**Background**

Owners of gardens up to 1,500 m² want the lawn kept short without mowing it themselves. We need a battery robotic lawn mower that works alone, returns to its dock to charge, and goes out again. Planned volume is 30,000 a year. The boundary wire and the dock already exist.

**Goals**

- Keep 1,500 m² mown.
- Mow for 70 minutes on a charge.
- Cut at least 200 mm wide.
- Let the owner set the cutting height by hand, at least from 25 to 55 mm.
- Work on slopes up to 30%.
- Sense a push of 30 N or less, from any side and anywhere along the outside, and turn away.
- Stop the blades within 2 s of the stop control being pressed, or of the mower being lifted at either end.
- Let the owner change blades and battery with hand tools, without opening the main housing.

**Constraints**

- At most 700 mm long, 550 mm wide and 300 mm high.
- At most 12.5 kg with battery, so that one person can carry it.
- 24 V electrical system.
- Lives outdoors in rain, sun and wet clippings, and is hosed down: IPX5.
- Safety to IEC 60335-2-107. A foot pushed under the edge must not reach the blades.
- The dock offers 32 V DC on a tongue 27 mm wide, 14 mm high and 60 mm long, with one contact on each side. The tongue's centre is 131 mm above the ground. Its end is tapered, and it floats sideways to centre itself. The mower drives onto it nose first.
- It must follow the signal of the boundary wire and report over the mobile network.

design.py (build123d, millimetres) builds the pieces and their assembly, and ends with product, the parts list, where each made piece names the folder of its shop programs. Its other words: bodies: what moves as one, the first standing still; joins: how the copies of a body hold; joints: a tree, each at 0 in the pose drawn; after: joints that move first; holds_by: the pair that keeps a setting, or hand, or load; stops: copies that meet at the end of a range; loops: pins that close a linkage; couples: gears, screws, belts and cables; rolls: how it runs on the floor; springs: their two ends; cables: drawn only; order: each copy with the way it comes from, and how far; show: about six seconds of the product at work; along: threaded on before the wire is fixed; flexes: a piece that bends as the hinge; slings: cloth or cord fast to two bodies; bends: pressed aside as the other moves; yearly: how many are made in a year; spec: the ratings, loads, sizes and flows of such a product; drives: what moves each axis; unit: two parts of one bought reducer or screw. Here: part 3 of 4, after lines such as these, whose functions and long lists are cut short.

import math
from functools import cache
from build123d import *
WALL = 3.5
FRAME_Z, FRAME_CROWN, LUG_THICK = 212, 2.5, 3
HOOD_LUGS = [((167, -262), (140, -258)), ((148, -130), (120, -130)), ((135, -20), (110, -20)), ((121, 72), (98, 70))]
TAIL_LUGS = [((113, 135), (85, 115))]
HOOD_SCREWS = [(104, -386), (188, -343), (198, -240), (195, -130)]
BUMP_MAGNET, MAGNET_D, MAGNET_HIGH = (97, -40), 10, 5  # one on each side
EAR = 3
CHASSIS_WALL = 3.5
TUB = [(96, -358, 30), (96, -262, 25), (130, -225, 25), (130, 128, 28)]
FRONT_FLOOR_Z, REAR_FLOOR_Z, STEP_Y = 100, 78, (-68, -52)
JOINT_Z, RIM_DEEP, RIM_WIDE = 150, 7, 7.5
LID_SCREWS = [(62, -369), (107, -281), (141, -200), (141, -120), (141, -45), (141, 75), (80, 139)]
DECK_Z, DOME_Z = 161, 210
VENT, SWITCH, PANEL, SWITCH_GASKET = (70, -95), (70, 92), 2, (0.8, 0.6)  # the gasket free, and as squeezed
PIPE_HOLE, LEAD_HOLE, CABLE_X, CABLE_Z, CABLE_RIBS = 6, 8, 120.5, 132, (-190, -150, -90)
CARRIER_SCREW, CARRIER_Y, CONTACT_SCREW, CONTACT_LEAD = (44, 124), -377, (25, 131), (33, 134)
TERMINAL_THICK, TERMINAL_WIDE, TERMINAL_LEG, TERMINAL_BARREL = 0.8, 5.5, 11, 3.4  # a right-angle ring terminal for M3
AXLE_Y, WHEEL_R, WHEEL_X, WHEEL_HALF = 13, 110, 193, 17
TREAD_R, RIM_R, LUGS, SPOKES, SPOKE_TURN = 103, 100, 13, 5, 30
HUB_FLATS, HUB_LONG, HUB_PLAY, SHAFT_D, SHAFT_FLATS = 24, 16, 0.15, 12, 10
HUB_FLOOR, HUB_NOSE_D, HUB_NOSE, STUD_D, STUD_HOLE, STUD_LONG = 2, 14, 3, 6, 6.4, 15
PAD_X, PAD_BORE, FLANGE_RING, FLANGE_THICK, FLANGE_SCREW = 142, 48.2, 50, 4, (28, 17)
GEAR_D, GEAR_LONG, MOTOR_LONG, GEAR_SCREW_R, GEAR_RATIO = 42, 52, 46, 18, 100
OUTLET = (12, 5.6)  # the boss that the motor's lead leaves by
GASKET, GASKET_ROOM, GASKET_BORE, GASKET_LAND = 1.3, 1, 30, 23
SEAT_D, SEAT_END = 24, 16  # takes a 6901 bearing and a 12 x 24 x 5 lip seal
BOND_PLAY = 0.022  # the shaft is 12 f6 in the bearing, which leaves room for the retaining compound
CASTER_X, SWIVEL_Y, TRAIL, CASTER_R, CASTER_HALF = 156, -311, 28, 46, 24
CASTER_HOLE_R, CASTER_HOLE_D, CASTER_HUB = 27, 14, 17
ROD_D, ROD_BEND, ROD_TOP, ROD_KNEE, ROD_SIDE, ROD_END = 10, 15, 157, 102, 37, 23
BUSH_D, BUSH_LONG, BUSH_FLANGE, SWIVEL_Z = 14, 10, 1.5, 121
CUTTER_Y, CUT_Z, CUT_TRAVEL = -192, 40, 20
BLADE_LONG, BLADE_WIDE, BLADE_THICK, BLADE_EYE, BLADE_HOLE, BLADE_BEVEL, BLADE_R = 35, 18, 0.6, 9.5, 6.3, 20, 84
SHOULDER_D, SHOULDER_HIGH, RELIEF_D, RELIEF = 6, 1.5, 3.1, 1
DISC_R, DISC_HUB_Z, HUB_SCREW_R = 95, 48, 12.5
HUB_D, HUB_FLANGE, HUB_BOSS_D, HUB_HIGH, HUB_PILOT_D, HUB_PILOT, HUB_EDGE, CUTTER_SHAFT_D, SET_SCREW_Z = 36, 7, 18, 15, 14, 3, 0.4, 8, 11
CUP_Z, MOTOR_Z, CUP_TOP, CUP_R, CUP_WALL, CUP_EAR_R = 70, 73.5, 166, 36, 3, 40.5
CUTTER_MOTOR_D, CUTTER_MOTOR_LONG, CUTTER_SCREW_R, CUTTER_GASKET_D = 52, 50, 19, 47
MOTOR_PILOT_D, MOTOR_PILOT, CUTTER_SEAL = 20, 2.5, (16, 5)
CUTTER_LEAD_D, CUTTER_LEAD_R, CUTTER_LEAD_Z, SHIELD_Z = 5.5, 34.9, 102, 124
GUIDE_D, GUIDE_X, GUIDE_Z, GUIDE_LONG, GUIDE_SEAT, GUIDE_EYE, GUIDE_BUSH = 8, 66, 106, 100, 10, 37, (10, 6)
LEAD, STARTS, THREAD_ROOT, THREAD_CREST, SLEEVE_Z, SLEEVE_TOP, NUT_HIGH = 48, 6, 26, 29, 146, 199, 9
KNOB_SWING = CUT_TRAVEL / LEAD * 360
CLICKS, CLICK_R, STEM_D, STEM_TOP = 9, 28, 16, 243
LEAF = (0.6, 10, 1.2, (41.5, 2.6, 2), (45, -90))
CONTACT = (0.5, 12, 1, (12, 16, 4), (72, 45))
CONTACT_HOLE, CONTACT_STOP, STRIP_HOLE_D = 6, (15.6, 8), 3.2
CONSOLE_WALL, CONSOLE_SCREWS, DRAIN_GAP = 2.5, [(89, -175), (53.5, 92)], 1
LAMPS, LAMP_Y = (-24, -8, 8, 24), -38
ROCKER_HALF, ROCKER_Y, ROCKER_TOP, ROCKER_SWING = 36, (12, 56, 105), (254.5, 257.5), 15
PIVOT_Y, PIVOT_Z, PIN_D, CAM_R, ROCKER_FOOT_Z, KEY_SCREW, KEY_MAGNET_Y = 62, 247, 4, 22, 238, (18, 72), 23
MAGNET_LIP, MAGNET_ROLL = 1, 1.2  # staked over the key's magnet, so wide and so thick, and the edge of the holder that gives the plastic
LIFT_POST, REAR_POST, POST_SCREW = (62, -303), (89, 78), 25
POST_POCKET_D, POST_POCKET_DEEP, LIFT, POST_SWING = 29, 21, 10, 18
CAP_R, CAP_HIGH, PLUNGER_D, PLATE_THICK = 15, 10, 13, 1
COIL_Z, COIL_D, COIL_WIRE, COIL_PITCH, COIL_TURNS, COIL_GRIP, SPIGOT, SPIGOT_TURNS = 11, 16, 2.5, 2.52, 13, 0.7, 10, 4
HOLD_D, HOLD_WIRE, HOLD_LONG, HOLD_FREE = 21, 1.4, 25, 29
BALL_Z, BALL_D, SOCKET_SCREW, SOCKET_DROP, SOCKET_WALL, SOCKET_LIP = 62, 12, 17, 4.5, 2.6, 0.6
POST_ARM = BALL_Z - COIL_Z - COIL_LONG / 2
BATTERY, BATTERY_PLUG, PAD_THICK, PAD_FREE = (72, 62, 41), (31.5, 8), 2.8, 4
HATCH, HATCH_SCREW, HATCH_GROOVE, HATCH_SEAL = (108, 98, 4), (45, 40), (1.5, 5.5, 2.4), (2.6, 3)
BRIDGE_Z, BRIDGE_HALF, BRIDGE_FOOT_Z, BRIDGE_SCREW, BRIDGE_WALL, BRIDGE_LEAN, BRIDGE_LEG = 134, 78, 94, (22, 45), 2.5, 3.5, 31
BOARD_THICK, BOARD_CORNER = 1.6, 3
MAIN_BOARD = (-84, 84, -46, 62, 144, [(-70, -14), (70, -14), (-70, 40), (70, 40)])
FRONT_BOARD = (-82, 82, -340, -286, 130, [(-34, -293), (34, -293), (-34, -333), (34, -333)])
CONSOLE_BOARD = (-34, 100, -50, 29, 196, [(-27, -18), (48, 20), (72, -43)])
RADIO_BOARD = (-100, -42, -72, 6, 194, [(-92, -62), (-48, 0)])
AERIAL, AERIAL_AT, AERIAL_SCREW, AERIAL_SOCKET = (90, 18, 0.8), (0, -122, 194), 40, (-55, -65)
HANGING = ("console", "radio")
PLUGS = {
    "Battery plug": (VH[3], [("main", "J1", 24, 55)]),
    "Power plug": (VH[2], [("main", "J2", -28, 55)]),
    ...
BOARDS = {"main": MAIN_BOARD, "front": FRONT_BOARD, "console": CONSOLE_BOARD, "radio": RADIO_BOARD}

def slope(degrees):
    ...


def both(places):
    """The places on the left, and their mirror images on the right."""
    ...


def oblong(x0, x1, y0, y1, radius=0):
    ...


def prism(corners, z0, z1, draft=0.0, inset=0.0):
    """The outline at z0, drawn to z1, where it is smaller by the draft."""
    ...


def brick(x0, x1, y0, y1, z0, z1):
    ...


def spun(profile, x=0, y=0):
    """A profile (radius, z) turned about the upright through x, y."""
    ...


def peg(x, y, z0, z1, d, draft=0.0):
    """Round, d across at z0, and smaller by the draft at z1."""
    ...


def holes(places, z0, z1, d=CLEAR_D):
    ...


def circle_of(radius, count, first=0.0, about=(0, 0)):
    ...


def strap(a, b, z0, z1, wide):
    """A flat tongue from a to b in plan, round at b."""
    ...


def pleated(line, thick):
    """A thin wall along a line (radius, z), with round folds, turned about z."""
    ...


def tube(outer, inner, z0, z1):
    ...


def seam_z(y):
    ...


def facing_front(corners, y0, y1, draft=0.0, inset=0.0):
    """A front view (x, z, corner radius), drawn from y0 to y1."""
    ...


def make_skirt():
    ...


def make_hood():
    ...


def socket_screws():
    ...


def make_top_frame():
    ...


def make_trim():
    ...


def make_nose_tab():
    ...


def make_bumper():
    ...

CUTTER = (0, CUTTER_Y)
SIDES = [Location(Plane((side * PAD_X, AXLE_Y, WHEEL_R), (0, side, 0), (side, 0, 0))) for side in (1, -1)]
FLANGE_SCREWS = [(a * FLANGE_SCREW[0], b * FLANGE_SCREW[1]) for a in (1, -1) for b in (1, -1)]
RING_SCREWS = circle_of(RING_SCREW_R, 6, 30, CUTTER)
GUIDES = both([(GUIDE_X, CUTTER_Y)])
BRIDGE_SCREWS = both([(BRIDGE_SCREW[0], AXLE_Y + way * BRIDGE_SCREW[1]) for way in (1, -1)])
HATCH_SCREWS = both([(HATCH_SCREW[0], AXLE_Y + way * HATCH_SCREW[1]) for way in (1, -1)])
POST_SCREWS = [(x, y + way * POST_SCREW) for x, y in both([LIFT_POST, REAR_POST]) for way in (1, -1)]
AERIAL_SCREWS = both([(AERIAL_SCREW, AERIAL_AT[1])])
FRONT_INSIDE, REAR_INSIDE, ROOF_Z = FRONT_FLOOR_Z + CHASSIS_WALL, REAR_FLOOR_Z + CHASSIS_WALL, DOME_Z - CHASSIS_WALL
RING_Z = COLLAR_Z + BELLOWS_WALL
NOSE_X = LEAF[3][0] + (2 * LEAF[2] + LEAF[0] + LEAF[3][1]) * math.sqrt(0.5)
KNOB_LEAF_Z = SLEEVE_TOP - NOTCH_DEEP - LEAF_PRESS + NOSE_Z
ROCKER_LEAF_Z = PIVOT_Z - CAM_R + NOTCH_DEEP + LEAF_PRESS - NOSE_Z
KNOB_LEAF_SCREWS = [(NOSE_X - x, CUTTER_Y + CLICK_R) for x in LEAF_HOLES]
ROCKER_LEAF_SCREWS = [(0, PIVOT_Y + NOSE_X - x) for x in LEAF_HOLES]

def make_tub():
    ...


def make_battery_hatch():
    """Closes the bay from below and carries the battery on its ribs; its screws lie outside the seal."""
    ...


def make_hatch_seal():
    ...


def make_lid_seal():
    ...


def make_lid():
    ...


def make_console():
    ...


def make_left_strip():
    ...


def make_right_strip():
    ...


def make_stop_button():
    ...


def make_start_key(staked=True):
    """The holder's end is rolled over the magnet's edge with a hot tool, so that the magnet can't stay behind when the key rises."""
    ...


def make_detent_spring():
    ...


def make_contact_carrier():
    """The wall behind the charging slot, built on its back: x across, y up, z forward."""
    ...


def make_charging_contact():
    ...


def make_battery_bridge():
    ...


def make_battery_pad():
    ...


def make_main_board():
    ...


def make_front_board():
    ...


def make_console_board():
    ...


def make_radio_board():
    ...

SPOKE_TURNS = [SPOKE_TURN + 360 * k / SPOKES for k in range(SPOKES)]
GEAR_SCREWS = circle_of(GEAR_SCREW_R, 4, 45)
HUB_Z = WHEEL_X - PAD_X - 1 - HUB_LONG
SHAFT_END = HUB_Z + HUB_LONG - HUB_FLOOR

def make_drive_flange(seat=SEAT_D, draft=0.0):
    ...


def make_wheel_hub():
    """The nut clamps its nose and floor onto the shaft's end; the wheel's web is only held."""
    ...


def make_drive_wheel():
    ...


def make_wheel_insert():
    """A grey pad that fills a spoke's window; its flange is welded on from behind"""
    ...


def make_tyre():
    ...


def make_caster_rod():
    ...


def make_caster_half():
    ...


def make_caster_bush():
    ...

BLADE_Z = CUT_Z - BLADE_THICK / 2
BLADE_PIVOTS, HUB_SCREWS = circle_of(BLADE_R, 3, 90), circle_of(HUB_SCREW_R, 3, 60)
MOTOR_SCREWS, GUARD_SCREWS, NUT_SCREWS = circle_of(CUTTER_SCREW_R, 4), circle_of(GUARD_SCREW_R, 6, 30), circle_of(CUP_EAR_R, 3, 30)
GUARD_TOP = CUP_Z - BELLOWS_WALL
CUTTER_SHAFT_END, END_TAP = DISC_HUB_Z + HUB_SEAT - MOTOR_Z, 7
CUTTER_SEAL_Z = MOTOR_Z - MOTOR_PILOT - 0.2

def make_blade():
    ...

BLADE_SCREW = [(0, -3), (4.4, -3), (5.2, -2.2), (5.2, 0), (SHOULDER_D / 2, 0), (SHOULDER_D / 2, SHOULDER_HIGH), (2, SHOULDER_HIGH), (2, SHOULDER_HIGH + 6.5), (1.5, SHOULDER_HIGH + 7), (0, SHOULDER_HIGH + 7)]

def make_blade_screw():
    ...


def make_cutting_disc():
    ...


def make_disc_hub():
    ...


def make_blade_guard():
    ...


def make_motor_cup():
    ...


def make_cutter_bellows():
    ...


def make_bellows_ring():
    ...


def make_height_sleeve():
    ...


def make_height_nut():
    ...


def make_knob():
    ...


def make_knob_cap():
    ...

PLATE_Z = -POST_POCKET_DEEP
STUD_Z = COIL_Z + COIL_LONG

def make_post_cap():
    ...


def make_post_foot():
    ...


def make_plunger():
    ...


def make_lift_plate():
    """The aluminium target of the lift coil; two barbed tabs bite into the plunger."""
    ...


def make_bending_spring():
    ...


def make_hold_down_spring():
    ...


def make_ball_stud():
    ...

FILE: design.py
def make_post_socket():
    """About the ball's centre; the throat holds 70 N or more, three times its share of the chassis."""
    r, low, throat = BALL_D / 2 + 0.1, -SOCKET_DROP, BALL_D / 2 - SOCKET_LIP
    with BuildPart() as part:
        Sphere(r + SOCKET_WALL)
        add(peg(0, 0, 0, low, 2 * (r + SOCKET_WALL), -14))
        add(brick(-20, 20, -20, 20, low - 5, low), mode=Mode.SUBTRACT)
        add([peg(0, 0, low, low + EAR, 22), *[strap((0, 0), (0, way * SOCKET_SCREW), low, low + EAR, 10) for way in (1, -1)]])
        Sphere(r, mode=Mode.SUBTRACT)
        add([spun([(0, low), (6.6, low), (throat, -3), (throat, 0), (0, 0)]), *holes([(0, SOCKET_SCREW), (0, -SOCKET_SCREW)], low, low + EAR)], mode=Mode.SUBTRACT)
    return part.part


def make_post_bellows():
    cuff, lip = CAP_R + 0.2, STUD_Z + 2.7
    folds = [(20.5 - k * 0.35 if k % 2 == 0 else 16.3 - k * 0.35, CAP_HIGH + 3.5 + 3.8 * k) for k in range(9)]
    with BuildPart() as part:
        add(pleated([(cuff, EAR), (cuff, CAP_HIGH), *folds, (13.5, lip), (6.4, lip)], 1.2))
    return part.part


# ================================================================ bought parts
def turned(profile):
    with BuildPart() as part:
        add(spun(profile))
    return part.part


def pan_screw(d, long, head, high, tip):
    with BuildPart() as part:
        add(spun([(0, -long), (tip[0], -long), (d / 2, tip[1] - long), (d / 2, 0), (head / 2, 0), (head / 2, high * 0.55), (head * 0.33, high), (0, high)]))
        add(prism(circle_of(d * 0.42, 6), high * 0.4, high), mode=Mode.SUBTRACT)
    return part.part


def tapping_screw(d, long):
    return pan_screw(d, long, round(d * 1.9, 1), round(d * 0.83, 1), (d * 0.1, d * 0.8))


def o_ring(bore, cord):
    with BuildPart() as part:
        Torus((bore + cord) / 2, cord / 2)
    return part.part


def dowel(d, long):
    return turned([(0, 0), (d * 0.4, 0), (d / 2, d / 10), (d / 2, long - d / 10), (d * 0.4, long), (0, long)])


def ring_part(outer, inner, high):
    return turned([(inner / 2, 0), (outer / 2, 0), (outer / 2, high), (inner / 2, high)])


def lip_seal(shaft, outer, high):
    r, out = shaft / 2, outer / 2 + 0.1
    return turned([(out, 0), (out, high), (r + 0.8, high), (r - 0.15, high - 3), (r + 1, high - 3.6), (r + 1.8, high - 1.2), (out - 1.2, high - 1.2), (out - 1.2, 0)])


def make_wheel_nut():
    with BuildPart() as part:
        add([prism(circle_of(10 / math.sqrt(3), 6), 0, 5.2), peg(0, 0, 5.2, 7, 9.4, 20)])
        add(peg(0, 0, 0, 7, STUD_D), mode=Mode.SUBTRACT)
    return part.part


def make_drive_gearbox():
    with BuildPart() as part:
        add(spun([(7.6, 0), (GEAR_D / 2, 0), (GEAR_D / 2, -GEAR_LONG), (4, -GEAR_LONG), (4, 4 - GEAR_LONG), (16, 4 - GEAR_LONG), (16, -10), (7.6, -10)]))
        add(holes(GEAR_SCREWS, 0, -8, 3), mode=Mode.SUBTRACT)
    return part.part


def face_gasket(outer, screws, d):
    with BuildPart() as part:
        add(tube(outer, GASKET_BORE, 0, GASKET))
        add(holes(screws, 0, GASKET, d), mode=Mode.SUBTRACT)
    return part.part


def make_drive_shaft():
    """The planet carriers and the output shaft. It is eased beyond the bearing's seat; a cone and ramps lead the seal over its flats."""
    r, seat, eased, flat = SHAFT_D / 2, (SHAFT_D - BOND_PLAY) / 2, SHAFT_D / 2 - 0.025, SHAFT_FLATS / 2
    with BuildPart() as part:
        add(spun([(0, FLANGE_THICK), (7.5, FLANGE_THICK), (7.5, -10.1), (15.5, -10.1), (15.5, 4.1 - GEAR_LONG), (3.5, 4.1 - GEAR_LONG), (3.5, 14 - GEAR_LONG), (0, 14 - GEAR_LONG)]))
        add(spun([(0, FLANGE_THICK), (seat, FLANGE_THICK), (seat, FLANGE_THICK + 6), (eased, FLANGE_THICK + 6.3), (eased, SHAFT_END - 1.6), (r - 0.75, SHAFT_END), (0, SHAFT_END)]))
        add([facing_front([(side * x, z) for x, z in ((r, HUB_Z - 4), (r, SHAFT_END), (flat, SHAFT_END), (flat, HUB_Z - 1))], -r, r) for side in (1, -1)], mode=Mode.SUBTRACT)
        add(peg(0, 0, SHAFT_END, SHAFT_END + STUD_LONG, STUD_D))
    return part.part


def make_drive_stator():
    """Its lead leaves by the boss on its back, and goes into the tub ahead of it."""
    back = -GEAR_LONG - MOTOR_LONG
    return turned([(2.55, -GEAR_LONG), (GEAR_D / 2, -GEAR_LONG), (GEAR_D / 2, back + 1), (GEAR_D / 2 - 1, back), (OUTLET[0] / 2, back), (OUTLET[0] / 2, back - OUTLET[1]), (0, back - OUTLET[1]),
                   (0, back + 2), (2.55, back + 2), (2.55, back + 8), (11.5, back + 8), (11.5, -GEAR_LONG - 6), (2.55, -GEAR_LONG - 6)])


def make_drive_rotor():
    back = -GEAR_LONG - MOTOR_LONG
    return turned([(0, back + 2.5), (2.5, back + 2.5), (2.5, back + 8.1), (11, back + 8.1), (11, -GEAR_LONG - 6.1), (2.5, -GEAR_LONG - 6.1), (2.5, 4 - GEAR_LONG), (3.2, 4 - GEAR_LONG), (3.2, 13 - GEAR_LONG), (0, 13 - GEAR_LONG)])


def make_cutter_stator():
    r, top, bore, pilot = CUTTER_MOTOR_D / 2, CUTTER_MOTOR_LONG, CUTTER_SHAFT_D / 2 + 0.04, MOTOR_PILOT_D / 2
    with BuildPart() as part:
        add(spun([(bore, -MOTOR_PILOT), (pilot - 0.3, -MOTOR_PILOT), (pilot, 0.3 - MOTOR_PILOT), (pilot, 0), (r, 0), (r, top - 2), (r - 2, top), (0, top), (0, top - 2), (bore, top - 2), (bore, top - 9), (14.5, top - 9), (14.5, 9), (bore, 9)]))
        add(brick(-4, 4, r - 1, r + 6, CUTTER_LEAD_Z - MOTOR_Z - 6, CUTTER_LEAD_Z - MOTOR_Z))  # the lead leaves it upward
        add(holes(MOTOR_SCREWS, 0, 8, 4), mode=Mode.SUBTRACT)
    return part.part


def make_cutter_rotor():
    top, r, end = CUTTER_MOTOR_LONG, CUTTER_SHAFT_D / 2 - 0.01, CUTTER_SHAFT_END
    with BuildPart() as part:
        add(spun([(0, end), (r - 0.5, end), (r, end + 1), (r, 9.1), (14, 9.1), (14, top - 9.1), (r, top - 9.1), (r, top - 2.5), (0, top - 2.5)]))
        # the set screw's flat runs out in a ramp, which spares the seal's lip
        add([facing_front([(3.5, end), (r, end), (r, end + 14), (3.5, end + 12)], -r, r), peg(0, 0, end, end + END_TAP, 4)], mode=Mode.SUBTRACT)
    return part.part


def make_battery():
    """The pack with its socket and the plug in it, drawn as one"""
    (x, size), top = BATTERY_PLUG, BATTERY[2]
    with BuildPart() as part:
        Box(*BATTERY, align=(Align.CENTER, Align.CENTER, Align.MIN))
        fillet(part.edges().filter_by(Axis.X), 8)
        add(brick(x - size / 2, x + size / 2, -size, size, top, top + size))
    return part.part

def make_main_switch():
    with BuildPart() as part:
        add([brick(-10.5, 10.5, -7.5, 7.5, 0, 2), brick(-9.5, 9.5, -6.35, 6.35, 0, -11), facing_front([(-8.3, 2), (8.3, 2), (8.3, 5), (0, 3.1), (-8.3, 3.1)], -5, 5)])
        add([brick(x - 0.4, x + 0.4, -2.4, 2.4, -11, -17.1) for x in (3.5, -3.5)])
        catch = -PANEL - SWITCH_GASKET[1] - 0.05
        add([facing_front([(side * 9, catch), (side * 10.1, catch), (side * 9, -9)], -3, 3) for side in (1, -1)])
    return part.part


def make_switch_gasket():
    with BuildPart() as part:
        add(brick(-10.5, 10.5, -7.5, 7.5, 0, -SWITCH_GASKET[0]))
        add(brick(-9.5, 9.5, -6.35, 6.35, 0, -SWITCH_GASKET[0]), mode=Mode.SUBTRACT)
    return part.part


def make_vent():
    return turned([(0, -4), (7, -4), (8.8, -2.5), (8.8, 0), (8, 0), (8, -1.15), (5.95, -1.15), (5.95, PANEL + 0.05), (6.45, PANEL + 0.05), (5.5, PANEL + 3.5), (4.5, PANEL + 3.5), (4.5, -1.5), (0, -1.5)])


def grommet(hole, bore):
    r, waist, under = bore / 2, hole / 2 + 0.2, -CHASSIS_WALL
    return turned([(r, 1.5), (waist + 1, 1.5), (waist + 1.5, 0), (waist, 0), (waist, under), (waist + 1, under), (waist, under - 1.5), (r, under - 1.5)])


def make_ring_terminal():
    """About its eye; the leg with the crimped barrel points down."""
    reach, half = CONTACT_LEAD[0] - CONTACT_SCREW[0], TERMINAL_WIDE / 2
    with BuildPart() as part:
        add([peg(0, 0, 0, TERMINAL_THICK, TERMINAL_WIDE), brick(0, reach + TERMINAL_THICK / 2, -half + 1, half - 1, 0, TERMINAL_THICK)])
        add([brick(reach - TERMINAL_THICK / 2, reach + TERMINAL_THICK / 2, -1.5, 1.5, 0, 4 - TERMINAL_LEG), peg(reach, 0, 5 - TERMINAL_LEG, -TERMINAL_LEG, TERMINAL_BARREL)])
        add(peg(0, 0, 0, TERMINAL_THICK, STRIP_HOLE_D), mode=Mode.SUBTRACT)
    return part.part


def make_guide_bush():
    bore, seat, long = GUIDE_D / 2 + 0.04, GUIDE_BUSH[0] / 2 + 0.04, GUIDE_BUSH[1]
    return turned([(bore, 0), (seat - 0.3, 0), (seat, 0.5), (seat, long), (bore + 0.3, long), (bore, long - 0.3)])


def make_aerial():
    long, wide, thick = AERIAL
    with BuildPart() as part:
        add(prism(oblong(-long / 2, long / 2, -wide / 2, wide / 2, 2), 0, thick))
        add(holes(both([(AERIAL_SCREW, 0)]), 0, thick, 3.2), mode=Mode.SUBTRACT)
    return part.part


def make_rocker_pin():
    """Knurled at the end that goes in last; the knurl is drawn plain"""
    r, half = PIN_D / 2, ROCKER_HALF + 11.5
    return turned([(0, -half), (r - 0.4, -half), (r, 0.4 - half), (r, ROCKER_HALF + 0.6), (r + 0.15, ROCKER_HALF + 1), (r + 0.15, half), (0, half)])


def plug(long, wide, socket, high):
    """A header on a board with its keyed plug in it."""
    with BuildPart() as part:
        add([brick(-long / 2, long / 2, -wide / 2, wide / 2, 0, socket), brick(0.6 - long / 2, long / 2 - 0.6, 0.6 - wide / 2, wide / 2 - 0.6, socket, high)])
        add(brick(-1.5, 1.5, wide / 2 - 1, wide / 2 + 0.8, socket * 0.6, high))
    return part.part


# ================================================================ assembly
def upright(places, z):
    return [Location((x, y, z)) for x, y in places]


def inverted(places, z):
    return [Location((x, y, z), (180, 0, 0)) for x, y in places]


def within(outer, inner):
    return [a * b for a in outer for b in inner]


def plug_places(plugs):
    return [(inverted([(x, y)], BOARDS[board][4]) if board in HANGING else upright([(x, y)], BOARDS[board][4] + BOARD_THICK))[0] for board, _, x, y in plugs]


ORIGIN = [(0, 0)]
AT_CUTTER = Location(CUTTER)
WHEELS = within(SIDES, upright(ORIGIN, WHEEL_X - PAD_X))
SWIVELS = both([(CASTER_X, SWIVEL_Y)])
# Each caster half: z outward along its axle, x downward
CASTER_HALVES = [Location(Plane((x, y + TRAIL, CASTER_R), (0, 0, -1), (way, 0, 0))) for x, y in SWIVELS for way in (1, -1)]
LIFT_POSTS, REAR_POSTS = upright(both([LIFT_POST]), DECK_Z), upright(both([REAR_POST]), DECK_Z)
POSTS = LIFT_POSTS + REAR_POSTS
BLADES = [AT_CUTTER * Rot(0, 0, 90 + 120 * k) * Pos(BLADE_R, 0, BLADE_Z) for k in range(3)]
CARRIER = Location(Plane.XZ.offset(-CARRIER_Y))
LAMP_PLACES, NOSE_WALL_Y = [(x, LAMP_Y) for x in LAMPS], TUB[0][1] + (JOINT_Z - CONTACT_LEAD[1]) * slope(1.5)
AT_SWITCH = Location((*SWITCH, REAR_FLOOR_Z - SWITCH_GASKET[1]), (180, 0, 0))
AXLE_END = upright(ORIGIN, CASTER_HUB + BUSH_FLANGE + 0.25)

if __name__ == "__main__":
    screw, small_screw = tapping_screw(4.2, 13), tapping_screw(2.9, 9.5)
    bush, retainer, magnet = make_caster_bush(), ring_part(18.4, ROD_D, 1.6), ring_part(MAGNET_D, 0, MAGNET_HIGH)
    leaf, half, contact, insert = make_detent_spring(), make_caster_half(), make_charging_contact(), make_wheel_insert()

    def copies(places, piece):
        return [place * piece for place in places]

    def plugs(kind):
        return copies(plug_places(PLUGS[kind][1]), plug(*PLUGS[kind][0]))

    assembly = Compound(children=[
        Location() * make_tub(),  # Tub-1
        Location() * make_lid_seal(),  # Lid seal-1
        Location() * make_lid(),  # Lid-1
        *copies(upright(both(LID_SCREWS), JOINT_Z + EAR), screw),  # Lid screw
        Location((*VENT, FRONT_FLOOR_Z)) * make_vent(),  # Vent-1
        Location((*VENT, FRONT_FLOOR_Z - 0.58)) * o_ring(12, 1.5),  # Vent O-ring-1
        AT_SWITCH * make_main_switch(),  # Main switch-1
        AT_SWITCH * make_switch_gasket(),  # Switch gasket-1
        *copies([Location((x, NOSE_WALL_Y, z), (90, 0, 0)) for x, z in both([CONTACT_LEAD])], grommet(LEAD_HOLE, 1.6)),  # Lead grommet

        *copies(SIDES, make_drive_flange()),  # Drive flange
        *copies(within(SIDES, upright(ORIGIN, 0.78)), o_ring(FLANGE_RING, 2)),  # Flange O-ring
        *copies(within(SIDES, upright(FLANGE_SCREWS, FLANGE_THICK)), screw),  # Flange screw
        *copies(SIDES, face_gasket(GEAR_D - 0.6, GEAR_SCREWS, 3.2)),  # Gearbox gasket
        *copies(SIDES, make_drive_gearbox()),  # Drive gearbox
        *copies(SIDES, make_drive_stator()),  # Drive stator
        *copies(SIDES, make_drive_rotor()),  # Drive rotor
        *copies(SIDES, make_drive_shaft()),  # Drive shaft
        *copies(within(SIDES, upright(GEAR_SCREWS, FLANGE_THICK)), pan_screw(3, 10, 5.5, 3, (1.2, 0.4))),  # Gearbox screw
        *copies(within(SIDES, upright(ORIGIN, FLANGE_THICK)), ring_part(SEAT_D, 15.9, 6)),  # Wheel bearing outer ring
        *copies(within(SIDES, upright(ORIGIN, FLANGE_THICK)), ring_part(15.8, SHAFT_D, 6)),  # Wheel bearing inner ring
        *copies(within(SIDES, upright(ORIGIN, SEAT_END - 5.5)), lip_seal(SHAFT_D, SEAT_D, 5)),  # Wheel shaft seal
        *copies(within(SIDES, upright(ORIGIN, HUB_Z)), make_wheel_hub()),  # Wheel hub
        *copies(WHEELS, make_drive_wheel()),  # Drive wheel
        *copies(WHEELS, make_tyre()),  # Tyre
        *copies(within(WHEELS, [Rot(0, 0, turn) for turn in SPOKE_TURNS]), insert),  # Wheel insert
        *copies(within(WHEELS, upright(ORIGIN, HUB_NOSE - 1)), ring_part(18, STUD_HOLE, 1.6)),  # Wheel washer
        *copies(within(WHEELS, upright(ORIGIN, HUB_NOSE + 0.6)), make_wheel_nut()),  # Wheel nut

        *copies(upright(SWIVELS, 0), make_caster_rod()),  # Caster rod
        *copies(upright(SWIVELS, JOINT_Z) + inverted(SWIVELS, SWIVEL_Z) + within(CASTER_HALVES, upright(ORIGIN, CASTER_HUB)), bush),  # Caster bush
        *copies(CASTER_HALVES, half),  # Caster half
        *copies(inverted(SWIVELS, SWIVEL_Z - BUSH_FLANGE) + within(CASTER_HALVES[1::2], AXLE_END), ring_part(18, ROD_D + 0.04, 2)),  # Caster washer
        *copies(upright(SWIVELS, JOINT_Z + BUSH_FLANGE + 0.4) + within(CASTER_HALVES[::2], AXLE_END), retainer),  # Retainer

        *copies(upright(GUIDES, GUIDE_Z), dowel(GUIDE_D, GUIDE_LONG)),  # Guide rod
        AT_CUTTER * make_cutter_bellows(),  # Cutter bellows-1
        AT_CUTTER * make_bellows_ring(),  # Bellows ring-1
        *copies(upright(RING_SCREWS, RING_Z + EAR), screw),  # Ring screw
        AT_CUTTER * make_motor_cup(),  # Motor cup-1
        Location((*CUTTER, CUTTER_SEAL_Z), (180, 0, 0)) * lip_seal(CUTTER_SHAFT_D, *CUTTER_SEAL),  # Cutter shaft seal-1
        Location((*CUTTER, MOTOR_Z - GASKET)) * face_gasket(CUTTER_GASKET_D, MOTOR_SCREWS, 4.2),  # Cutter gasket-1
        Location((*CUTTER, MOTOR_Z)) * make_cutter_stator(),  # Cutter stator-1
        Location((*CUTTER, MOTOR_Z)) * make_cutter_rotor(),  # Cutter rotor-1
        *copies(within([AT_CUTTER], inverted(MOTOR_SCREWS, CUP_Z) + inverted(HUB_SCREWS + ORIGIN, DISC_HUB_Z - HUB_PILOT)), pan_screw(4, 10, 8, 3.1, (1.55, 0.5))),  # Cutter screw
        AT_CUTTER * make_height_nut(),  # Height nut-1
        *copies(upright(GUIDES[:1], CUP_TOP + NUT_HIGH - GUIDE_BUSH[1]) + inverted(GUIDES[:1], CUP_TOP + NUT_HIGH - GUIDE_EYE + GUIDE_BUSH[1]), make_guide_bush()),  # Guide bush
        *copies(within([AT_CUTTER], upright(NUT_SCREWS, CUP_TOP + EAR)), small_screw),  # Height nut screw
        AT_CUTTER * make_height_sleeve(),  # Height sleeve-1
        Location((*CUTTER, DOME_Z - 1.3)) * o_ring(STEM_D, 2),  # Stem O-ring-1
        AT_CUTTER * make_knob(),  # Knob-1
        Location((*CUTTER, STEM_TOP + 2.5)) * screw,  # Knob screw-1
        AT_CUTTER * make_knob_cap(),  # Knob cap-1
        Location((NOSE_X, CUTTER_Y + CLICK_R, KNOB_LEAF_Z), (0, 180, 0)) * leaf,  # Detent spring-1
        Location((0, PIVOT_Y + NOSE_X, ROCKER_LEAF_Z), (0, 0, -90)) * leaf,  # Detent spring-2
        *copies(inverted(KNOB_LEAF_SCREWS, KNOB_LEAF_Z - LEAF[0]) + upright(ROCKER_LEAF_SCREWS, ROCKER_LEAF_Z + LEAF[0]), small_screw),  # Detent screw
        AT_CUTTER * make_blade_guard(),  # Blade guard-1
        *copies(within([AT_CUTTER], inverted(GUARD_SCREWS, GUARD_TOP - 2.5)), tapping_screw(2.9, 13)),  # Guard screw
        Location((*CUTTER, DISC_HUB_Z)) * make_disc_hub(),  # Disc hub-1
        Location((8.5, CUTTER_Y, DISC_HUB_Z + SET_SCREW_Z), (0, 90, 0)) * turned([(0, -5), (1.55, -5), (2, -4.5), (2, 0), (1.1, 0), (1.1, -2), (0, -2)]),  # Hub set screw-1
        AT_CUTTER * make_cutting_disc(),  # Cutting disc-1
        *copies(within(BLADES, inverted(ORIGIN, SHOULDER_HIGH)), ring_part(5, 4, -6)),  # Blade insert
        *copies(BLADES, make_blade()),  # Blade
        *copies(BLADES, make_blade_screw()),  # Blade screw

        Location((0, AXLE_Y, REAR_INSIDE)) * make_battery(),  # Battery-1
        Location((0, AXLE_Y, REAR_INSIDE + BATTERY[2])) * make_battery_pad(),  # Battery pad-1
        Location() * make_battery_hatch(),  # Battery hatch-1
        Location() * make_hatch_seal(),  # Hatch seal-1
        *copies(inverted(HATCH_SCREWS, REAR_FLOOR_Z - HATCH[2]), screw),  # Hatch screw
        Location() * make_battery_bridge(),  # Battery bridge-1
        *copies(upright(BRIDGE_SCREWS, BRIDGE_FOOT_Z + EAR), screw),  # Bridge screw
        Location((0, 0, MAIN_BOARD[4])) * make_main_board(),  # Main board-1
        Location((0, 0, FRONT_BOARD[4])) * make_front_board(),  # Front board-1
        Location((0, 0, CONSOLE_BOARD[4])) * make_console_board(),  # Console board-1
        Location((0, 0, RADIO_BOARD[4])) * make_radio_board(),  # Radio board-1
        *copies([p for b in (MAIN_BOARD, FRONT_BOARD) for p in upright(b[5], b[4] + BOARD_THICK)] + [p for b in (CONSOLE_BOARD, RADIO_BOARD) for p in inverted(b[5], b[4])], small_screw),  # Board screw
        Location(AERIAL_AT) * make_aerial(),  # Aerial-1
        *copies(inverted(AERIAL_SCREWS, AERIAL_AT[2]), small_screw),  # Aerial screw
        *plugs("Battery plug"),  # Battery plug
        *plugs("Power plug"),  # Power plug
        *plugs("Motor plug"),  # Motor plug
        *plugs("Cutter plug"),  # Cutter plug
        *plugs("Signal plug"),  # Signal plug
        *copies(upright(LAMP_PLACES, DOME_Z), grommet(PIPE_HOLE, 2.8)),  # Pipe grommet
        *copies(upright(LAMP_PLACES, CONSOLE_BOARD[4] + 3.5), ring_part(3, 0, 54)),  # Light pipe
        CARRIER * make_contact_carrier(),  # Contact carrier-1
        *copies(within([CARRIER], upright(both([CARRIER_SCREW]), EAR)), screw),  # Carrier screw
        *copies([CARRIER * Location((side * (CONTACT_SCREW[0] + CONTACT_HOLE), CONTACT_SCREW[1], EAR), (0, 0, 90 + 90 * side)) for side in (1, -1)], contact),  # Charging contact
        *copies([CARRIER * Location((side * CONTACT_SCREW[0], CONTACT_SCREW[1], EAR + CONTACT[0]), (0, 0, 90 - 90 * side)) for side in (1, -1)], make_ring_terminal()),  # Ring terminal
        *copies(within([CARRIER], upright(both([CONTACT_SCREW]), EAR + CONTACT[0] + TERMINAL_THICK)), small_screw),  # Contact screw

        Location() * make_console(),  # Console-1
        *copies(upright(both(CONSOLE_SCREWS), DOME_Z + EAR), screw),  # Console screw
        Location() * make_left_strip(),  # Left strip-1
        Location() * make_right_strip(),  # Right strip-1
        Location() * make_stop_button(),  # Stop button-1
        Location() * make_start_key(),  # Start key-1
        *copies(inverted(both([KEY_SCREW]), ROCKER_FOOT_Z), small_screw),  # Key screw
        Location((0, PIVOT_Y, PIVOT_Z), (0, 90, 0)) * make_rocker_pin(),  # Rocker pin-1
        *copies(upright([(0, KEY_MAGNET_Y)], DOME_Z + MAGNET_LIP) + upright(both([BUMP_MAGNET]), DOME_Z + 3), magnet),  # Magnet

        *copies(LIFT_POSTS, make_post_cap()),  # Post cap
        *copies(REAR_POSTS, make_post_foot()),  # Post foot
        *copies(within(LIFT_POSTS, upright(ORIGIN, -0.8)), o_ring(POST_POCKET_D, 2)),  # Post O-ring
        *copies(upright(POST_SCREWS, DECK_Z + EAR), screw),  # Post screw
        *copies(LIFT_POSTS, make_plunger()),  # Plunger
        *copies(within(LIFT_POSTS, upright(ORIGIN, PLATE_Z)), make_lift_plate()),  # Lift plate
        *copies(within(LIFT_POSTS, upright(ORIGIN, PLATE_Z + PLATE_THICK + 3)), make_hold_down_spring()),  # Hold-down spring
        *copies(within(POSTS, upright(ORIGIN, COIL_Z)), make_bending_spring()),  # Bending spring
        *copies(POSTS, make_ball_stud()),  # Ball stud
        *copies(POSTS, make_post_bellows()),  # Post bellows
        *copies(within(POSTS, upright(ORIGIN, BALL_Z)), make_post_socket()),  # Post socket
        *copies(inverted(socket_screws(), DECK_Z + BALL_Z - SOCKET_DROP), screw),  # Socket screw

        Location() * make_skirt(),  # Skirt-1
        Location() * make_hood(),  # Hood-1
        *copies([inverted([(x, y)], seam_z(y) - WALL - 1)[0] for x, y in both(HOOD_SCREWS)], screw),  # Hood screw
        Location() * make_top_frame(),  # Top frame-1
        *copies(inverted(both([place for place, _ in HOOD_LUGS + TAIL_LUGS]), FRAME_Z), screw),  # Frame screw
        Location() * make_trim(),  # Trim-1
        Location() * make_nose_tab(),  # Nose tab-1
        Location() * make_bumper(),  # Bumper-1
    ])


# ================================================================ product
def named(piece, *numbers):
    return [f"{piece}-{n}" for n in numbers]


def first(piece, count, start=1):
    return named(piece, *range(start, start + count))


def made(name, material, finish, **more):
    return {name: {"folder": name.lower().replace(" ", "_").replace("-", "_"), "material": material, "finish": finish, **more}}


def tapped(places, d, pitch, z0, z1):
    return [{"male": False, "d": d, "pitch": pitch, "from": [x, y, z0], "to": [x, y, z1]} for x, y in places]


def put(names, way=None, travel=None, **more):
    return {"put": [names] if isinstance(names, str) else names, **({"from": list(way), "travel": travel} if way else {}), **more}


ABOVE, BELOW, AHEAD = (0, 0, 1), (0, 0, -1), (0, -1, 0)
HANDS = [(1, "left", 1), (2, "right", -1)]
BLACK, GREEN, GREY, DARK = "#2b2b2c plastic", "#7cc938 plastic", "#d2d3d4 plastic", "#3a3b3d plastic"
GEARMOTOR = "BLDC motor 24 V 20 W 3000 rpm with Hall encoder and 42 mm planetary gearbox 100:1"
CUTTER_MOTOR = "BLDC motor 24 V 50 W 2500 rpm with two ball bearings and Hall encoder"
SCREW, SMALL_SCREW = {"bought": "TAPPING 4.2x13", "finish": "stainless steel"}, {"bought": "TAPPING 2.9x9.5", "finish": "stainless steel"}
PLUG = {"finish": "white plastic", "material": "PA6", "grams": 2}
POST_PLACES, POST_BODIES = both([LIFT_POST, REAR_POST]), ["plunger 1", "plunger 2", "chassis", "chassis"]
SEATED = {"plunger 1": 0, "plunger 2": 0}  # in a collision the shell moves level
BALL_HEIGHT, BEND_HEIGHT = DECK_Z + BALL_Z, DECK_Z + BALL_Z - POST_ARM


def drive_steps(k, side):
    out, inward = (side, 0, 0), (-side, 0, 0)
    return [
        {"group": f"drive {k}", "steps": [
            # The bearing is pressed in by its outer ring while the bare flange lies on the anvil; the gearmotor's shaft then slides through it, and the seal goes on last
            put(f"Drive flange-{k}"), put([f"Wheel bearing outer ring-{k}", f"Wheel bearing inner ring-{k}"], out, 20),
            put(f"Gearbox gasket-{k}", inward, 12), put([f"Drive {part}-{k}" for part in ("gearbox", "stator", "rotor", "shaft")], inward, 90),
            put(first("Gearbox screw", 4, 4 * k - 3), out, 25), put(f"Wheel shaft seal-{k}", out, 60), put(f"Flange O-ring-{k}", inward, 115)]},
        put(f"@drive {k}", out, 125), put(first("Flange screw", 4, 4 * k - 3), out, 25)]


def wheel_steps(k, side):
    out, inward = (side, 0, 0), (-side, 0, 0)
    return [
        {"group": f"wheel {k}", "steps": [put(f"Drive wheel-{k}"), put(f"Tyre-{k}", out, 35), put(first("Wheel insert", SPOKES, SPOKES * (k - 1) + 1), inward, 35), put(f"Wheel hub-{k}", inward, 25)]},
        put(f"@wheel {k}", out, 50), put(f"Wheel washer-{k}", out, 20), put(f"Wheel nut-{k}", out, 20)]


def caster_steps(k):
    a, b = 2 * k - 1, 2 * k
    return [
        put(f"Caster bush-{k}", ABOVE, 15), put(f"Caster bush-{k + 2}", BELOW, 15),
        {"group": f"caster wheel {k}", "steps": [put(f"Caster half-{a}"), put(f"Caster half-{b}", (-1, 0, 0), 10), put(f"Caster bush-{a + 4}", (1, 0, 0), 20), put(f"Caster bush-{b + 4}", (-1, 0, 0), 20)]},
        {"group": f"caster {k}", "steps": [put(f"Caster rod-{k}"), put(f"Caster washer-{k}", ABOVE, 45), put(f"Caster washer-{k + 2}", (1, 0, 0), 50), put(f"@caster wheel {k}", (1, 0, 0), 55), put(f"Retainer-{k + 2}", (1, 0, 0), 12)]},
        put(f"@caster {k}", BELOW, 70), put(f"Retainer-{k}", ABOVE, 12)]


def post_steps(k):
    foot = [put(f"Plunger-{k}"), put(f"Lift plate-{k}", BELOW, 8), put(f"Hold-down spring-{k}", ABOVE, 45), put(f"Post cap-{k}", ABOVE, 35), put(f"Post O-ring-{k}", BELOW, 25)] if k < 3 else [put(f"Post foot-{k - 2}")]
    screwed = {"lead": COIL_PITCH, "at": [*POST_PLACES[k - 1], DECK_Z]}
    return [{"group": f"post {k}", "steps": [*foot, put(f"Bending spring-{k}", ABOVE, 15, **screwed), put(f"Ball stud-{k}", ABOVE, 15, **screwed), put(f"Post bellows-{k}", ABOVE, 70)]},
            put(f"@post {k}", ABOVE, 30), put(first("Post screw", 2, 2 * k - 1), ABOVE, 20)]


def board_steps(board, plugs, way):
    return {"group": board, "steps": [put(f"{board}-1"), put(plugs, way, 10)]}


def cable(d, finish, *points):
    """A lead through its points; each is (x, y, z) on the chassis, or (body, x, y, z)."""
    places = [Vector(*p[-3:]) for p in points]
    ways = [(b - a) / (b - a).length ** 2 for a, b in zip(places, places[1:])]
    return {"d": d, "finish": finish, "through": [
        [p[0] if len(p) == 4 else "chassis", list(p[-3:]), list((ways[max(k - 1, 0)] + ways[min(k, len(ways) - 1)]).normalized())] for k, p in enumerate(points)]}


def plug_top(board, reference):
    """Where the lead leaves a plug."""
    x, y, high = next((x, y, size[3]) for size, places in PLUGS.values() for *name, x, y in places if name == [board, reference])
    return x, y, BOARDS[board][4] + (-high if board in HANGING else BOARD_THICK + high)


def into(reference, sideways=0):
    """A lead's last stretch, down into a plug on the main board."""
    x, y, z = plug_top("main", reference)
    return (x + sideways, y, z + 7), (x + sideways, y, z)


def motor_lead(side, reference):
    """Forward between the motor's back and the battery, and up round the board's edge."""
    x, end = side * (PAD_X - GEAR_LONG - MOTOR_LONG - OUTLET[1] / 2), plug_top("main", reference)[0]
    return cable(4.5, "black rubber", (x, AXLE_Y - OUTLET[0] / 2, WHEEL_R), (x, -12, WHEEL_R), (x + side * 2, -42, 114), (x + side * 7, -67, 140), (end, -68, 163), (end, -54, 177), *into(reference))


def along_wall(x, rise=0):
    """A lead's way aft past the cutter, in the slots of the tub's ribs."""
    side, z = math.copysign(1, x), CABLE_Z + 2.3
    return [(x - side * 60, -256, 143 + rise), (x - side * 24, -228, 138 + rise), (x - side * 4, -207, 135 + rise), *[(x, y, z + rise) for y in CABLE_RIBS],
            (x - side * 5, -70, 140 + rise), (x - side * 22, -54, 151 + rise)]


def charging_lead(side, finish):
    """Ready made: its terminal goes out through the grommet's hole, and under the contact's screw."""
    x, z = CONTACT_LEAD
    barrel = CARRIER_Y - EAR - CONTACT[0] + TERMINAL_LEG
    return cable(1.8, finish, (side * x, barrel, CONTACT_SCREW[1]), *[(side * x, y, z) for y in (NOSE_WALL_Y - 2, NOSE_WALL_Y + 7)], (side * 24 - 3, -337, 142), (side * 9 - 18, -316, 146), (side * 1.5 - 30, -290, 146 + side),
                 *along_wall(side * 0.6 - CABLE_X, side * 1.2), (side - 88, -36, 167 + side), (side * 2 - 48, 14, 168 + side), (side * 2 - 30, 42, 179), *into("J2", 2 * side))


def battery_lead(d, sideways, finish, *points):
    """From the pack's plug; it hangs slack, so that the pack comes out of its bay to be unplugged."""
    x, size = BATTERY_PLUG
    return cable(d, finish, (x + sideways, AXLE_Y + size, REAR_INSIDE + BATTERY[2] + size / 2), (x + sideways + 6, AXLE_Y + 24, REAR_INSIDE + BATTERY[2] + 3), *points)


SWITCH_TAB_Z = REAR_FLOOR_Z - SWITCH_GASKET[1] + 17

product = {
    "name": "Robotic lawn mower",
    "yearly": 30000,
    "pieces": {
        **made("Skirt", "PP", BLACK), **made("Hood", "ASA", GREEN), **made("Top frame", "ASA", BLACK), **made("Bumper", "PP", BLACK),
        **made("Trim", "ASA", GREY), **made("Nose tab", "ASA", GREY), **made("Left strip", "ASA", GREY), **made("Right strip", "ASA", GREY),
        **made("Console", "ASA", BLACK), **made("Stop button", "ASA", "#d8202f plastic"), **made("Start key", "ASA", GREY, set=True),
        **made("Knob", "ASA", BLACK), **made("Knob cap", "ASA", BLACK),
        **made("Tub", "PP-GF30", DARK), **made("Lid", "PP-GF30", DARK), **made("Lid seal", "silicone", "light grey rubber"),  # both seals 30 Shore A
        **made("Battery hatch", "PP-GF30", DARK), **made("Hatch seal", "silicone", "light grey rubber"),
        **made("Battery bridge", "PP-GF30", DARK), **made("Battery pad", "foam", "black foam"),
        **made("Contact carrier", "PA6-GF30", BLACK), **made("Charging contact", "phosphor bronze", "nickel", flexible=True),
        **made("Drive flange", "aluminium A380", "aluminium"), **made("Wheel hub", "sintered stainless steel", "stainless steel"),
        **made("Drive wheel", "PP-GF30", BLACK), **made("Tyre", "TPE", "#262627 rubber"), **made("Wheel insert", "PP-GF30", "#8f9192 plastic"),
        **made("Caster rod", "mild steel S235", "zinc steel"), **made("Caster half", "PA6", BLACK),
        **made("Motor cup", "PA6-GF30", DARK), **made("Cutter bellows", "rubber EPDM", "black rubber"), **made("Bellows ring", "PP-GF30", DARK),
        **made("Height nut", "PP-GF30", BLACK), **made("Height sleeve", "acetal (POM)", "white plastic"), **made("Detent spring", "phosphor bronze", "bronze", flexible=True),
        **made("Blade guard", "PP", BLACK), **made("Cutting disc", "PA6-GF30", BLACK), **made("Blade", "stainless steel 420", "stainless steel"),
        **made("Disc hub", "aluminium 6061-T6", "aluminium", threads=[*tapped(HUB_SCREWS, 4, 0.7, 0, HUB_FLANGE), {"male": False, "d": 4, "pitch": 0.7, "from": [HUB_BOSS_D / 2, 0, SET_SCREW_Z], "to": [CUTTER_SHAFT_D / 2, 0, SET_SCREW_Z]}]),
        **made("Blade screw", "stainless steel 304", "stainless steel", threads=[{"male": True, "d": 4, "pitch": 0.7, "from": [0, 0, SHOULDER_HIGH + RELIEF], "to": [0, 0, BLADE_SCREW[-1][1]]}]),
        **made("Post cap", "PA6", BLACK), **made("Post foot", "PA6", BLACK),
        **made("Plunger", "acetal (POM)", "white plastic"), **made("Lift plate", "aluminium 5052-H32", "aluminium"),
        **made("Hold-down spring", "stainless steel 304", "stainless steel"), **made("Bending spring", "stainless steel 304", "stainless steel"),
        **made("Ball stud", "PA6", BLACK), **made("Post socket", "TPU", "black rubber"), **made("Post bellows", "rubber EPDM", "black rubber"),
        **made("Main board", "FR4", "green"), **made("Front board", "FR4", "green"), **made("Console board", "FR4", "green"), **made("Radio board", "FR4", "green"),
        "Drive gearbox": {"bought": GEARMOTOR, "finish": "steel", "material": "steel", "grams": 220, "threads": tapped(GEAR_SCREWS, 3, 0.5, 0, -8)},
        "Drive stator": {"bought": GEARMOTOR, "finish": "zinc steel", "material": "steel", "grams": 240},
        "Drive rotor": {"bought": GEARMOTOR, "finish": "steel", "material": "steel", "grams": 80},
        "Drive shaft": {"bought": GEARMOTOR, "finish": "stainless steel", "material": "stainless steel", "grams": 190,
                        "threads": [{"male": True, "d": STUD_D, "pitch": 1, "from": [0, 0, SHAFT_END + 2], "to": [0, 0, SHAFT_END + STUD_LONG]}]},
        "Cutter stator": {"bought": CUTTER_MOTOR, "finish": "zinc steel", "material": "steel", "grams": 370, "threads": tapped(MOTOR_SCREWS, 4, 0.7, 0, 8)},
        "Cutter rotor": {"bought": CUTTER_MOTOR, "finish": "stainless steel", "material": "stainless steel", "grams": 150, "threads": tapped(ORIGIN, 4, 0.7, CUTTER_SHAFT_END, CUTTER_SHAFT_END + END_TAP)},
        "Wheel bearing outer ring": {"bought": "BEARING 6901"}, "Wheel bearing inner ring": {"bought": "BEARING 6901"},
        "Wheel shaft seal": {"bought": "radial lip seal 12 x 24 x 5", "finish": "black rubber", "material": "rubber NBR", "grams": 3},
        "Cutter shaft seal": {"bought": "radial lip seal 8 x 16 x 5", "finish": "black rubber", "material": "rubber NBR", "grams": 2},
        "Gearbox gasket": {"bought": "face gasket for a 42 mm gearbox", "finish": "black rubber", "material": "rubber NBR", "grams": 1},
        "Cutter gasket": {"bought": "face gasket for a 52 mm motor", "finish": "black rubber", "material": "rubber NBR", "grams": 1},
        "Switch gasket": {"bought": "panel gasket for a 21 x 15 rocker switch", "finish": "black rubber", "material": "rubber EPDM", "grams": 0.1},
        "Flange O-ring": {"bought": "ORING 50x2"}, "Stem O-ring": {"bought": "ORING 16x2"}, "Post O-ring": {"bought": "ORING 29x2"}, "Vent O-ring": {"bought": "ORING 12x1.5"},
        "Battery": {"bought": "lithium-ion battery pack 24 V 3.0 Ah, six 18650 cells, with protection board, fuse, thermistor and a latching 10 A plug", "finish": "#2f6fc4 plastic", "grams": 400},
        "Main switch": {"bought": "sealed snap-in rocker switch 21 x 15, 32 V 10 A", "finish": "black plastic", "grams": 6},

        "Vent": {"bought": "snap-in PTFE membrane vent for a 12 mm hole", "finish": "black plastic", "material": "PA6", "grams": 2},
        "Lead grommet": {"bought": "grommet for an 8 mm hole, bore 1.6", "finish": "black rubber", "material": "rubber EPDM", "grams": 0.5},
        "Pipe grommet": {"bought": "grommet for a 6 mm hole, bore 2.8", "finish": "black rubber", "material": "rubber EPDM", "grams": 0.3},
        # A header and the plug in it are one piece here
        "Battery plug": {"bought": "JST VH connector, 3 poles, 10 A, header with keyed plug", **PLUG},
        "Power plug": {"bought": "JST VH connector, 2 poles, 10 A, header with keyed plug", **PLUG},
        "Cutter plug": {"bought": "JST VH connector, 8 poles, 10 A, header with keyed plug", **PLUG, "grams": 6},
        "Motor plug": {"bought": "JST XH connector, 8 poles, 3 A, header with keyed plug", **PLUG},
        "Signal plug": {"bought": "JST PH connector, 8 poles, 2 A, header with keyed plug", **PLUG},
        "Ring terminal": {"bought": "right-angle crimp ring terminal M3, tinned", "finish": "nickel", "material": "brass", "grams": 0.8},
        "Aerial": {"bought": "LTE antenna board 698 to 2690 MHz, 50 ohm, 90 x 18, with a 1.13 coaxial lead and U.FL plug", "finish": "black plastic", "material": "FR4", "grams": 4},
        "Light pipe": {"bought": "light pipe 3 x 54", "finish": "clear", "material": "PC", "grams": 0.5},
        "Caster bush": {"bought": "flanged plain bush, acetal, 10 x 14 x 10", "finish": "black plastic", "material": "acetal (POM)", "grams": 1.5},
        "Guide bush": {"bought": "plain bush, acetal, 8 x 10 x 6", "finish": "black plastic", "material": "acetal (POM)", "grams": 0.2},
        "Retainer": {"bought": "push-on retaining clip for a 10 mm shaft", "finish": "stainless steel", "material": "stainless spring steel 301", "grams": 0.9},
        "Caster washer": {"bought": "washer for clevis pins ISO 8738, 10 x 18 x 2", "finish": "zinc steel", "material": "mild steel S235", "grams": 2.8},
        "Guide rod": {"bought": "ground shaft 8 h8, 100 long", "finish": "stainless steel", "material": "stainless steel 304", "grams": 40},
        "Rocker pin": {"bought": "knurled hinge pin 4 x 95", "finish": "stainless steel", "material": "stainless steel 304", "grams": 10},
        "Magnet": {"bought": "MAGNET 10x5"}, "Blade insert": {"bought": "INSERT M4x6"},
        "Wheel washer": {"bought": "large washer ISO 7093, 6.4 x 18 x 1.6", "finish": "stainless steel", "material": "stainless steel 304", "grams": 2.8},
        "Wheel nut": {"bought": "ISO7040 M6", "finish": "stainless steel"},
        # Gearbox, cutter, set and blade screws go in with thread lock
        "Gearbox screw": {"bought": "ISO4762 M3x10", "finish": "stainless steel"}, "Cutter screw": {"bought": "ISO7045 M4x10", "finish": "stainless steel"},
        # The screws of hub and disc have a locking patch, as the disc runs both ways
        "Hub set screw": {"bought": "ISO4026 M4x5", "finish": "stainless steel"}, "Guard screw": {"bought": "TAPPING 2.9x13", "finish": "stainless steel"},
        **{f"{place} screw": SCREW for place in ("Lid", "Flange", "Ring", "Knob", "Hatch", "Bridge", "Carrier", "Console", "Post", "Socket", "Hood", "Frame")},
        **{f"{place} screw": SMALL_SCREW for place in ("Height nut", "Detent", "Board", "Aerial", "Contact", "Key")},
    },
    "bodies": {
        "chassis": ["Tub-1"],
        **{f"{hand} wheel": [*[f"{part}-{k}" for part in ("Drive shaft", "Wheel bearing inner ring", "Wheel hub", "Drive wheel", "Tyre", "Wheel washer", "Wheel nut")],
                             *first("Wheel insert", SPOKES, SPOKES * (k - 1) + 1)] for k, hand, _ in HANDS},
        **{f"{hand} rotor": [f"Drive rotor-{k}"] for k, hand, _ in HANDS},
        **{f"{hand} swivel": [f"Caster rod-{k}", *named("Retainer", k, k + 2), *named("Caster washer", k, k + 2)] for k, hand, _ in HANDS},
        **{f"{hand} caster": [*first("Caster half", 2, 2 * k - 1), *first("Caster bush", 2, 2 * k + 3)] for k, hand, _ in HANDS},
        "knob": ["Height sleeve-1", "Knob-1", "Knob screw-1", "Knob cap-1"],
        "cutter": ["Motor cup-1", "Cutter shaft seal-1", "Cutter gasket-1", "Cutter stator-1", "Height nut-1", "Blade guard-1", *first("Guide bush", 2),
                   *first("Cutter screw", 4), *first("Height nut screw", 3), *first("Guard screw", 6)],
        "disc": ["Cutter rotor-1", "Disc hub-1", "Hub set screw-1", "Cutting disc-1", *first("Cutter screw", 4, 5), *first("Blade insert", 3), *first("Blade screw", 3)],
        **{f"blade {k}": [f"Blade-{k}"] for k in (1, 2, 3)},
        "rocker": ["Stop button-1", "Start key-1", "Magnet-1", *first("Key screw", 2)],
        **{f"plunger {k}": [f"Plunger-{k}", f"Lift plate-{k}"] for k in (1, 2)},
        **{f"stud {k}": [f"Ball stud-{k}", f"Bending spring-{k}"] for k in (1, 2, 3, 4)},
        "shell": ["Skirt-1", "Hood-1", "Top frame-1", "Trim-1", "Nose tab-1", "Bumper-1", *first("Magnet", 2, 2), *first("Post socket", 4), *first("Socket screw", 8), *first("Hood screw", 8), *first("Frame screw", 10)],
    },
    "joins": [
        ["Vent-1", "Tub-1", "snap"], ["Main switch-1", "Tub-1", "snap"], ["Knob cap-1", "Knob-1", "snap"],
        # Washer and clip on the rod keep each bush in by its flange
        *[[f"Caster bush-{k}", "Tub-1", "press"] for k in (1, 2, 3, 4)], *[[f"Caster bush-{k + 4}", f"Caster half-{k}", "press"] for k in (1, 2, 3, 4)],
        *[join for k in (1, 2) for join in (
            [f"Caster half-{2 * k - 1}", f"Caster half-{2 * k}", "weld"], *[[name, f"Caster rod-{k}", "clamp"] for name in named("Retainer", k, k + 2)],
            *[[name, f"Caster rod-{k}", "weld"] for name in named("Caster washer", k, k + 2)],
            [f"Wheel bearing outer ring-{k}", f"Drive flange-{k}", "press"], [f"Wheel shaft seal-{k}", f"Drive flange-{k}", "press"],
            # Anaerobic retaining compound, with activator on the stainless shaft, so that no press force goes through the gearbox
            [f"Wheel bearing inner ring-{k}", f"Drive shaft-{k}", "glue"],
            [f"Tyre-{k}", f"Drive wheel-{k}", "overmould"], *[[name, f"Drive wheel-{k}", "weld"] for name in first("Wheel insert", SPOKES, SPOKES * (k - 1) + 1)],
            [f"Lift plate-{k}", f"Plunger-{k}", "press"], [f"Guide rod-{k}", "Tub-1", "press"], [f"Guide bush-{k}", "Height nut-1", "press"], [f"Magnet-{k + 1}", "Top frame-1", "glue"])],
        # The springs are screwed onto moulded threads that are tight on the wire
        *[[f"Bending spring-{k}", seat, "press"] for k, foot in enumerate(first("Plunger", 2) + first("Post foot", 2), 1) for seat in (foot, f"Ball stud-{k}")],
        # The inserts are knurled, and melted in
        *[[name, "Cutting disc-1", "press"] for name in first("Blade insert", 3)],
        ["Cutter shaft seal-1", "Motor cup-1", "press"], ["Rocker pin-1", "Console-1", "press"], *[[f"Light pipe-{k}", f"Pipe grommet-{k}", "press"] for k in (1, 2, 3, 4)],
        ["Battery pad-1", "Battery-1", "glue"], ["Start key-1", "Magnet-1", "stake"],
        ["Left strip-1", "Console-1", "glue"], ["Right strip-1", "Console-1", "glue"], ["Trim-1", "Top frame-1", "glue"], ["Nose tab-1", "Hood-1", "glue"], ["Bumper-1", "Skirt-1", "weld"],
        *[[f"{kind}-{k + 1}", f"{place[0].capitalize()} board-1", "solder"] for kind, (_, places) in PLUGS.items() for k, place in enumerate(places)],
    ],
    "joints": [
        *[joint for k, hand, side in HANDS for joint in (
            {"name": f"{hand} wheel", "type": "hinge", "on": "chassis", "moves": f"{hand} wheel", "at": [side * WHEEL_X, AXLE_Y, WHEEL_R], "axis": [1, 0, 0]},
            {"name": f"{hand} rotor", "type": "hinge", "on": "chassis", "moves": f"{hand} rotor", "at": [side * (PAD_X - GEAR_LONG - MOTOR_LONG / 2), AXLE_Y, WHEEL_R], "axis": [1, 0, 0]},
            {"name": f"{hand} swivel", "type": "hinge", "on": "chassis", "moves": f"{hand} swivel", "at": [side * CASTER_X, SWIVEL_Y, (SWIVEL_Z + JOINT_Z) / 2], "axis": [0, 0, 1]},
            {"name": f"{hand} caster", "type": "hinge", "on": f"{hand} swivel", "moves": f"{hand} caster", "at": [side * CASTER_X, SWIVEL_Y + TRAIL, CASTER_R], "axis": [1, 0, 0]})],
        {"name": "knob", "type": "hinge", "on": "chassis", "moves": "knob", "at": [*CUTTER, DOME_Z], "axis": [0, 0, -1], "range": [-KNOB_SWING, KNOB_SWING], "holds_by": ["Detent spring-1", "Height sleeve-1"]},
        {"name": "cutting height", "type": "slide", "on": "chassis", "moves": "cutter", "at": [*CUTTER, CUP_TOP], "axis": [0, 0, 1], "range": [-CUT_TRAVEL, CUT_TRAVEL]},
        {"name": "disc", "type": "hinge", "on": "cutter", "moves": "disc", "at": [*CUTTER, CUP_Z + CUTTER_MOTOR_LONG / 2], "axis": [0, 0, 1]},
        *[{"name": f"blade {k + 1}", "type": "hinge", "on": "disc", "moves": f"blade {k + 1}", "at": [x, y + CUTTER_Y, CUT_Z], "axis": [0, 0, 1]} for k, (x, y) in enumerate(BLADE_PIVOTS)],
        {"name": "stop", "type": "hinge", "on": "chassis", "moves": "rocker", "at": [0, PIVOT_Y, PIVOT_Z], "axis": [-1, 0, 0], "range": [0, ROCKER_SWING], "holds_by": ["Detent spring-2", "Start key-1"]},
        *[{"name": f"plunger {k + 1}", "type": "slide", "on": "chassis", "moves": f"plunger {k + 1}", "at": [*POST_PLACES[k], DECK_Z], "axis": [0, 0, 1], "range": [0, LIFT]} for k in (0, 1)],
        # The posts bend every way, and the shell floats 10 mm on their four balls; only its fore-and-aft swing is listed
        *[{"name": f"post {k + 1}", "type": "hinge", "on": POST_BODIES[k], "moves": f"stud {k + 1}", "at": [*POST_PLACES[k], BEND_HEIGHT], "axis": [-1, 0, 0],
           "range": [-POST_SWING, POST_SWING], "after": SEATED, "flexes": f"Bending spring-{k + 1}"} for k in range(4)],
        {"name": "shell", "type": "hinge", "on": "stud 3", "moves": "shell", "at": [*REAR_POST, BALL_HEIGHT], "axis": [-1, 0, 0], "range": [-POST_SWING, POST_SWING], "after": SEATED},
    ],
    "loops": [{"between": ["shell", f"stud {k + 1}"], "at": [*POST_PLACES[k], BALL_HEIGHT], "axis": [1, 0, 0], "type": "ball"} for k in (0, 1, 3)],
    "stops": [
        *[{"joint": "knob", "at": way * KNOB_SWING, "between": ["Height sleeve-1", "Lid-1"]} for way in (1, -1)],
        *[{"joint": "post 3", "at": way * POST_SWING, "between": ["Top frame-1", "Lid-1"]} for way in (1, -1)],
        {"joint": "stop", "at": 0, "between": ["Start key-1", "Lid-1"]}, {"joint": "stop", "at": ROCKER_SWING, "between": ["Stop button-1", "Lid-1"]},
        *[stop for k in (1, 2) for stop in ({"joint": f"plunger {k}", "at": 0, "between": [f"Lift plate-{k}", "Lid-1"]}, {"joint": f"plunger {k}", "at": LIFT, "between": [f"Plunger-{k}", f"Post cap-{k}"]})],
    ],
    "couples": [
        *[{"follows": f"{hand} rotor", "drive": f"{hand} wheel", "ratio": GEAR_RATIO, "between": [f"Drive rotor-{k}", f"Drive shaft-{k}"], "unit": True} for k, hand, _ in HANDS],
        {"follows": "cutting height", "drive": "knob", "ratio": LEAD / 360, "between": ["Height nut-1", "Height sleeve-1"], "starts": STARTS},
    ],
    "bends": [["Detent spring-1", "Height sleeve-1"], ["Detent spring-2", "Start key-1"]],
    "springs": [
        *[{"copy": f"Hold-down spring-{k + 1}", "from": [POST_BODIES[k], [*POST_PLACES[k], DECK_Z + PLATE_Z + PLATE_THICK + 3]],
           "to": ["chassis", [*POST_PLACES[k], DECK_Z + PLATE_Z + PLATE_THICK + 3 + HOLD_LONG]]} for k in (0, 1)],
        *[{"copy": f"Bending spring-{k + 1}", "from": [POST_BODIES[k], [*POST_PLACES[k], DECK_Z + COIL_Z]], "to": [f"stud {k + 1}", [*POST_PLACES[k], DECK_Z + STUD_Z]]} for k in range(4)],
    ],
    "slings": [["Cutter bellows-1", "chassis", "cutter"], *[[f"Post bellows-{k}", "chassis", f"stud {k}"] for k in (1, 2, 3, 4)]],
    "rolls": {"along": list(AHEAD), "wheels": [*[[f"{hand} wheel", f"Tyre-{k}"] for k, hand, _ in HANDS], *[[f"{hand} caster", *first("Caster half", 2, 2 * k - 1)] for k, hand, _ in HANDS]]},
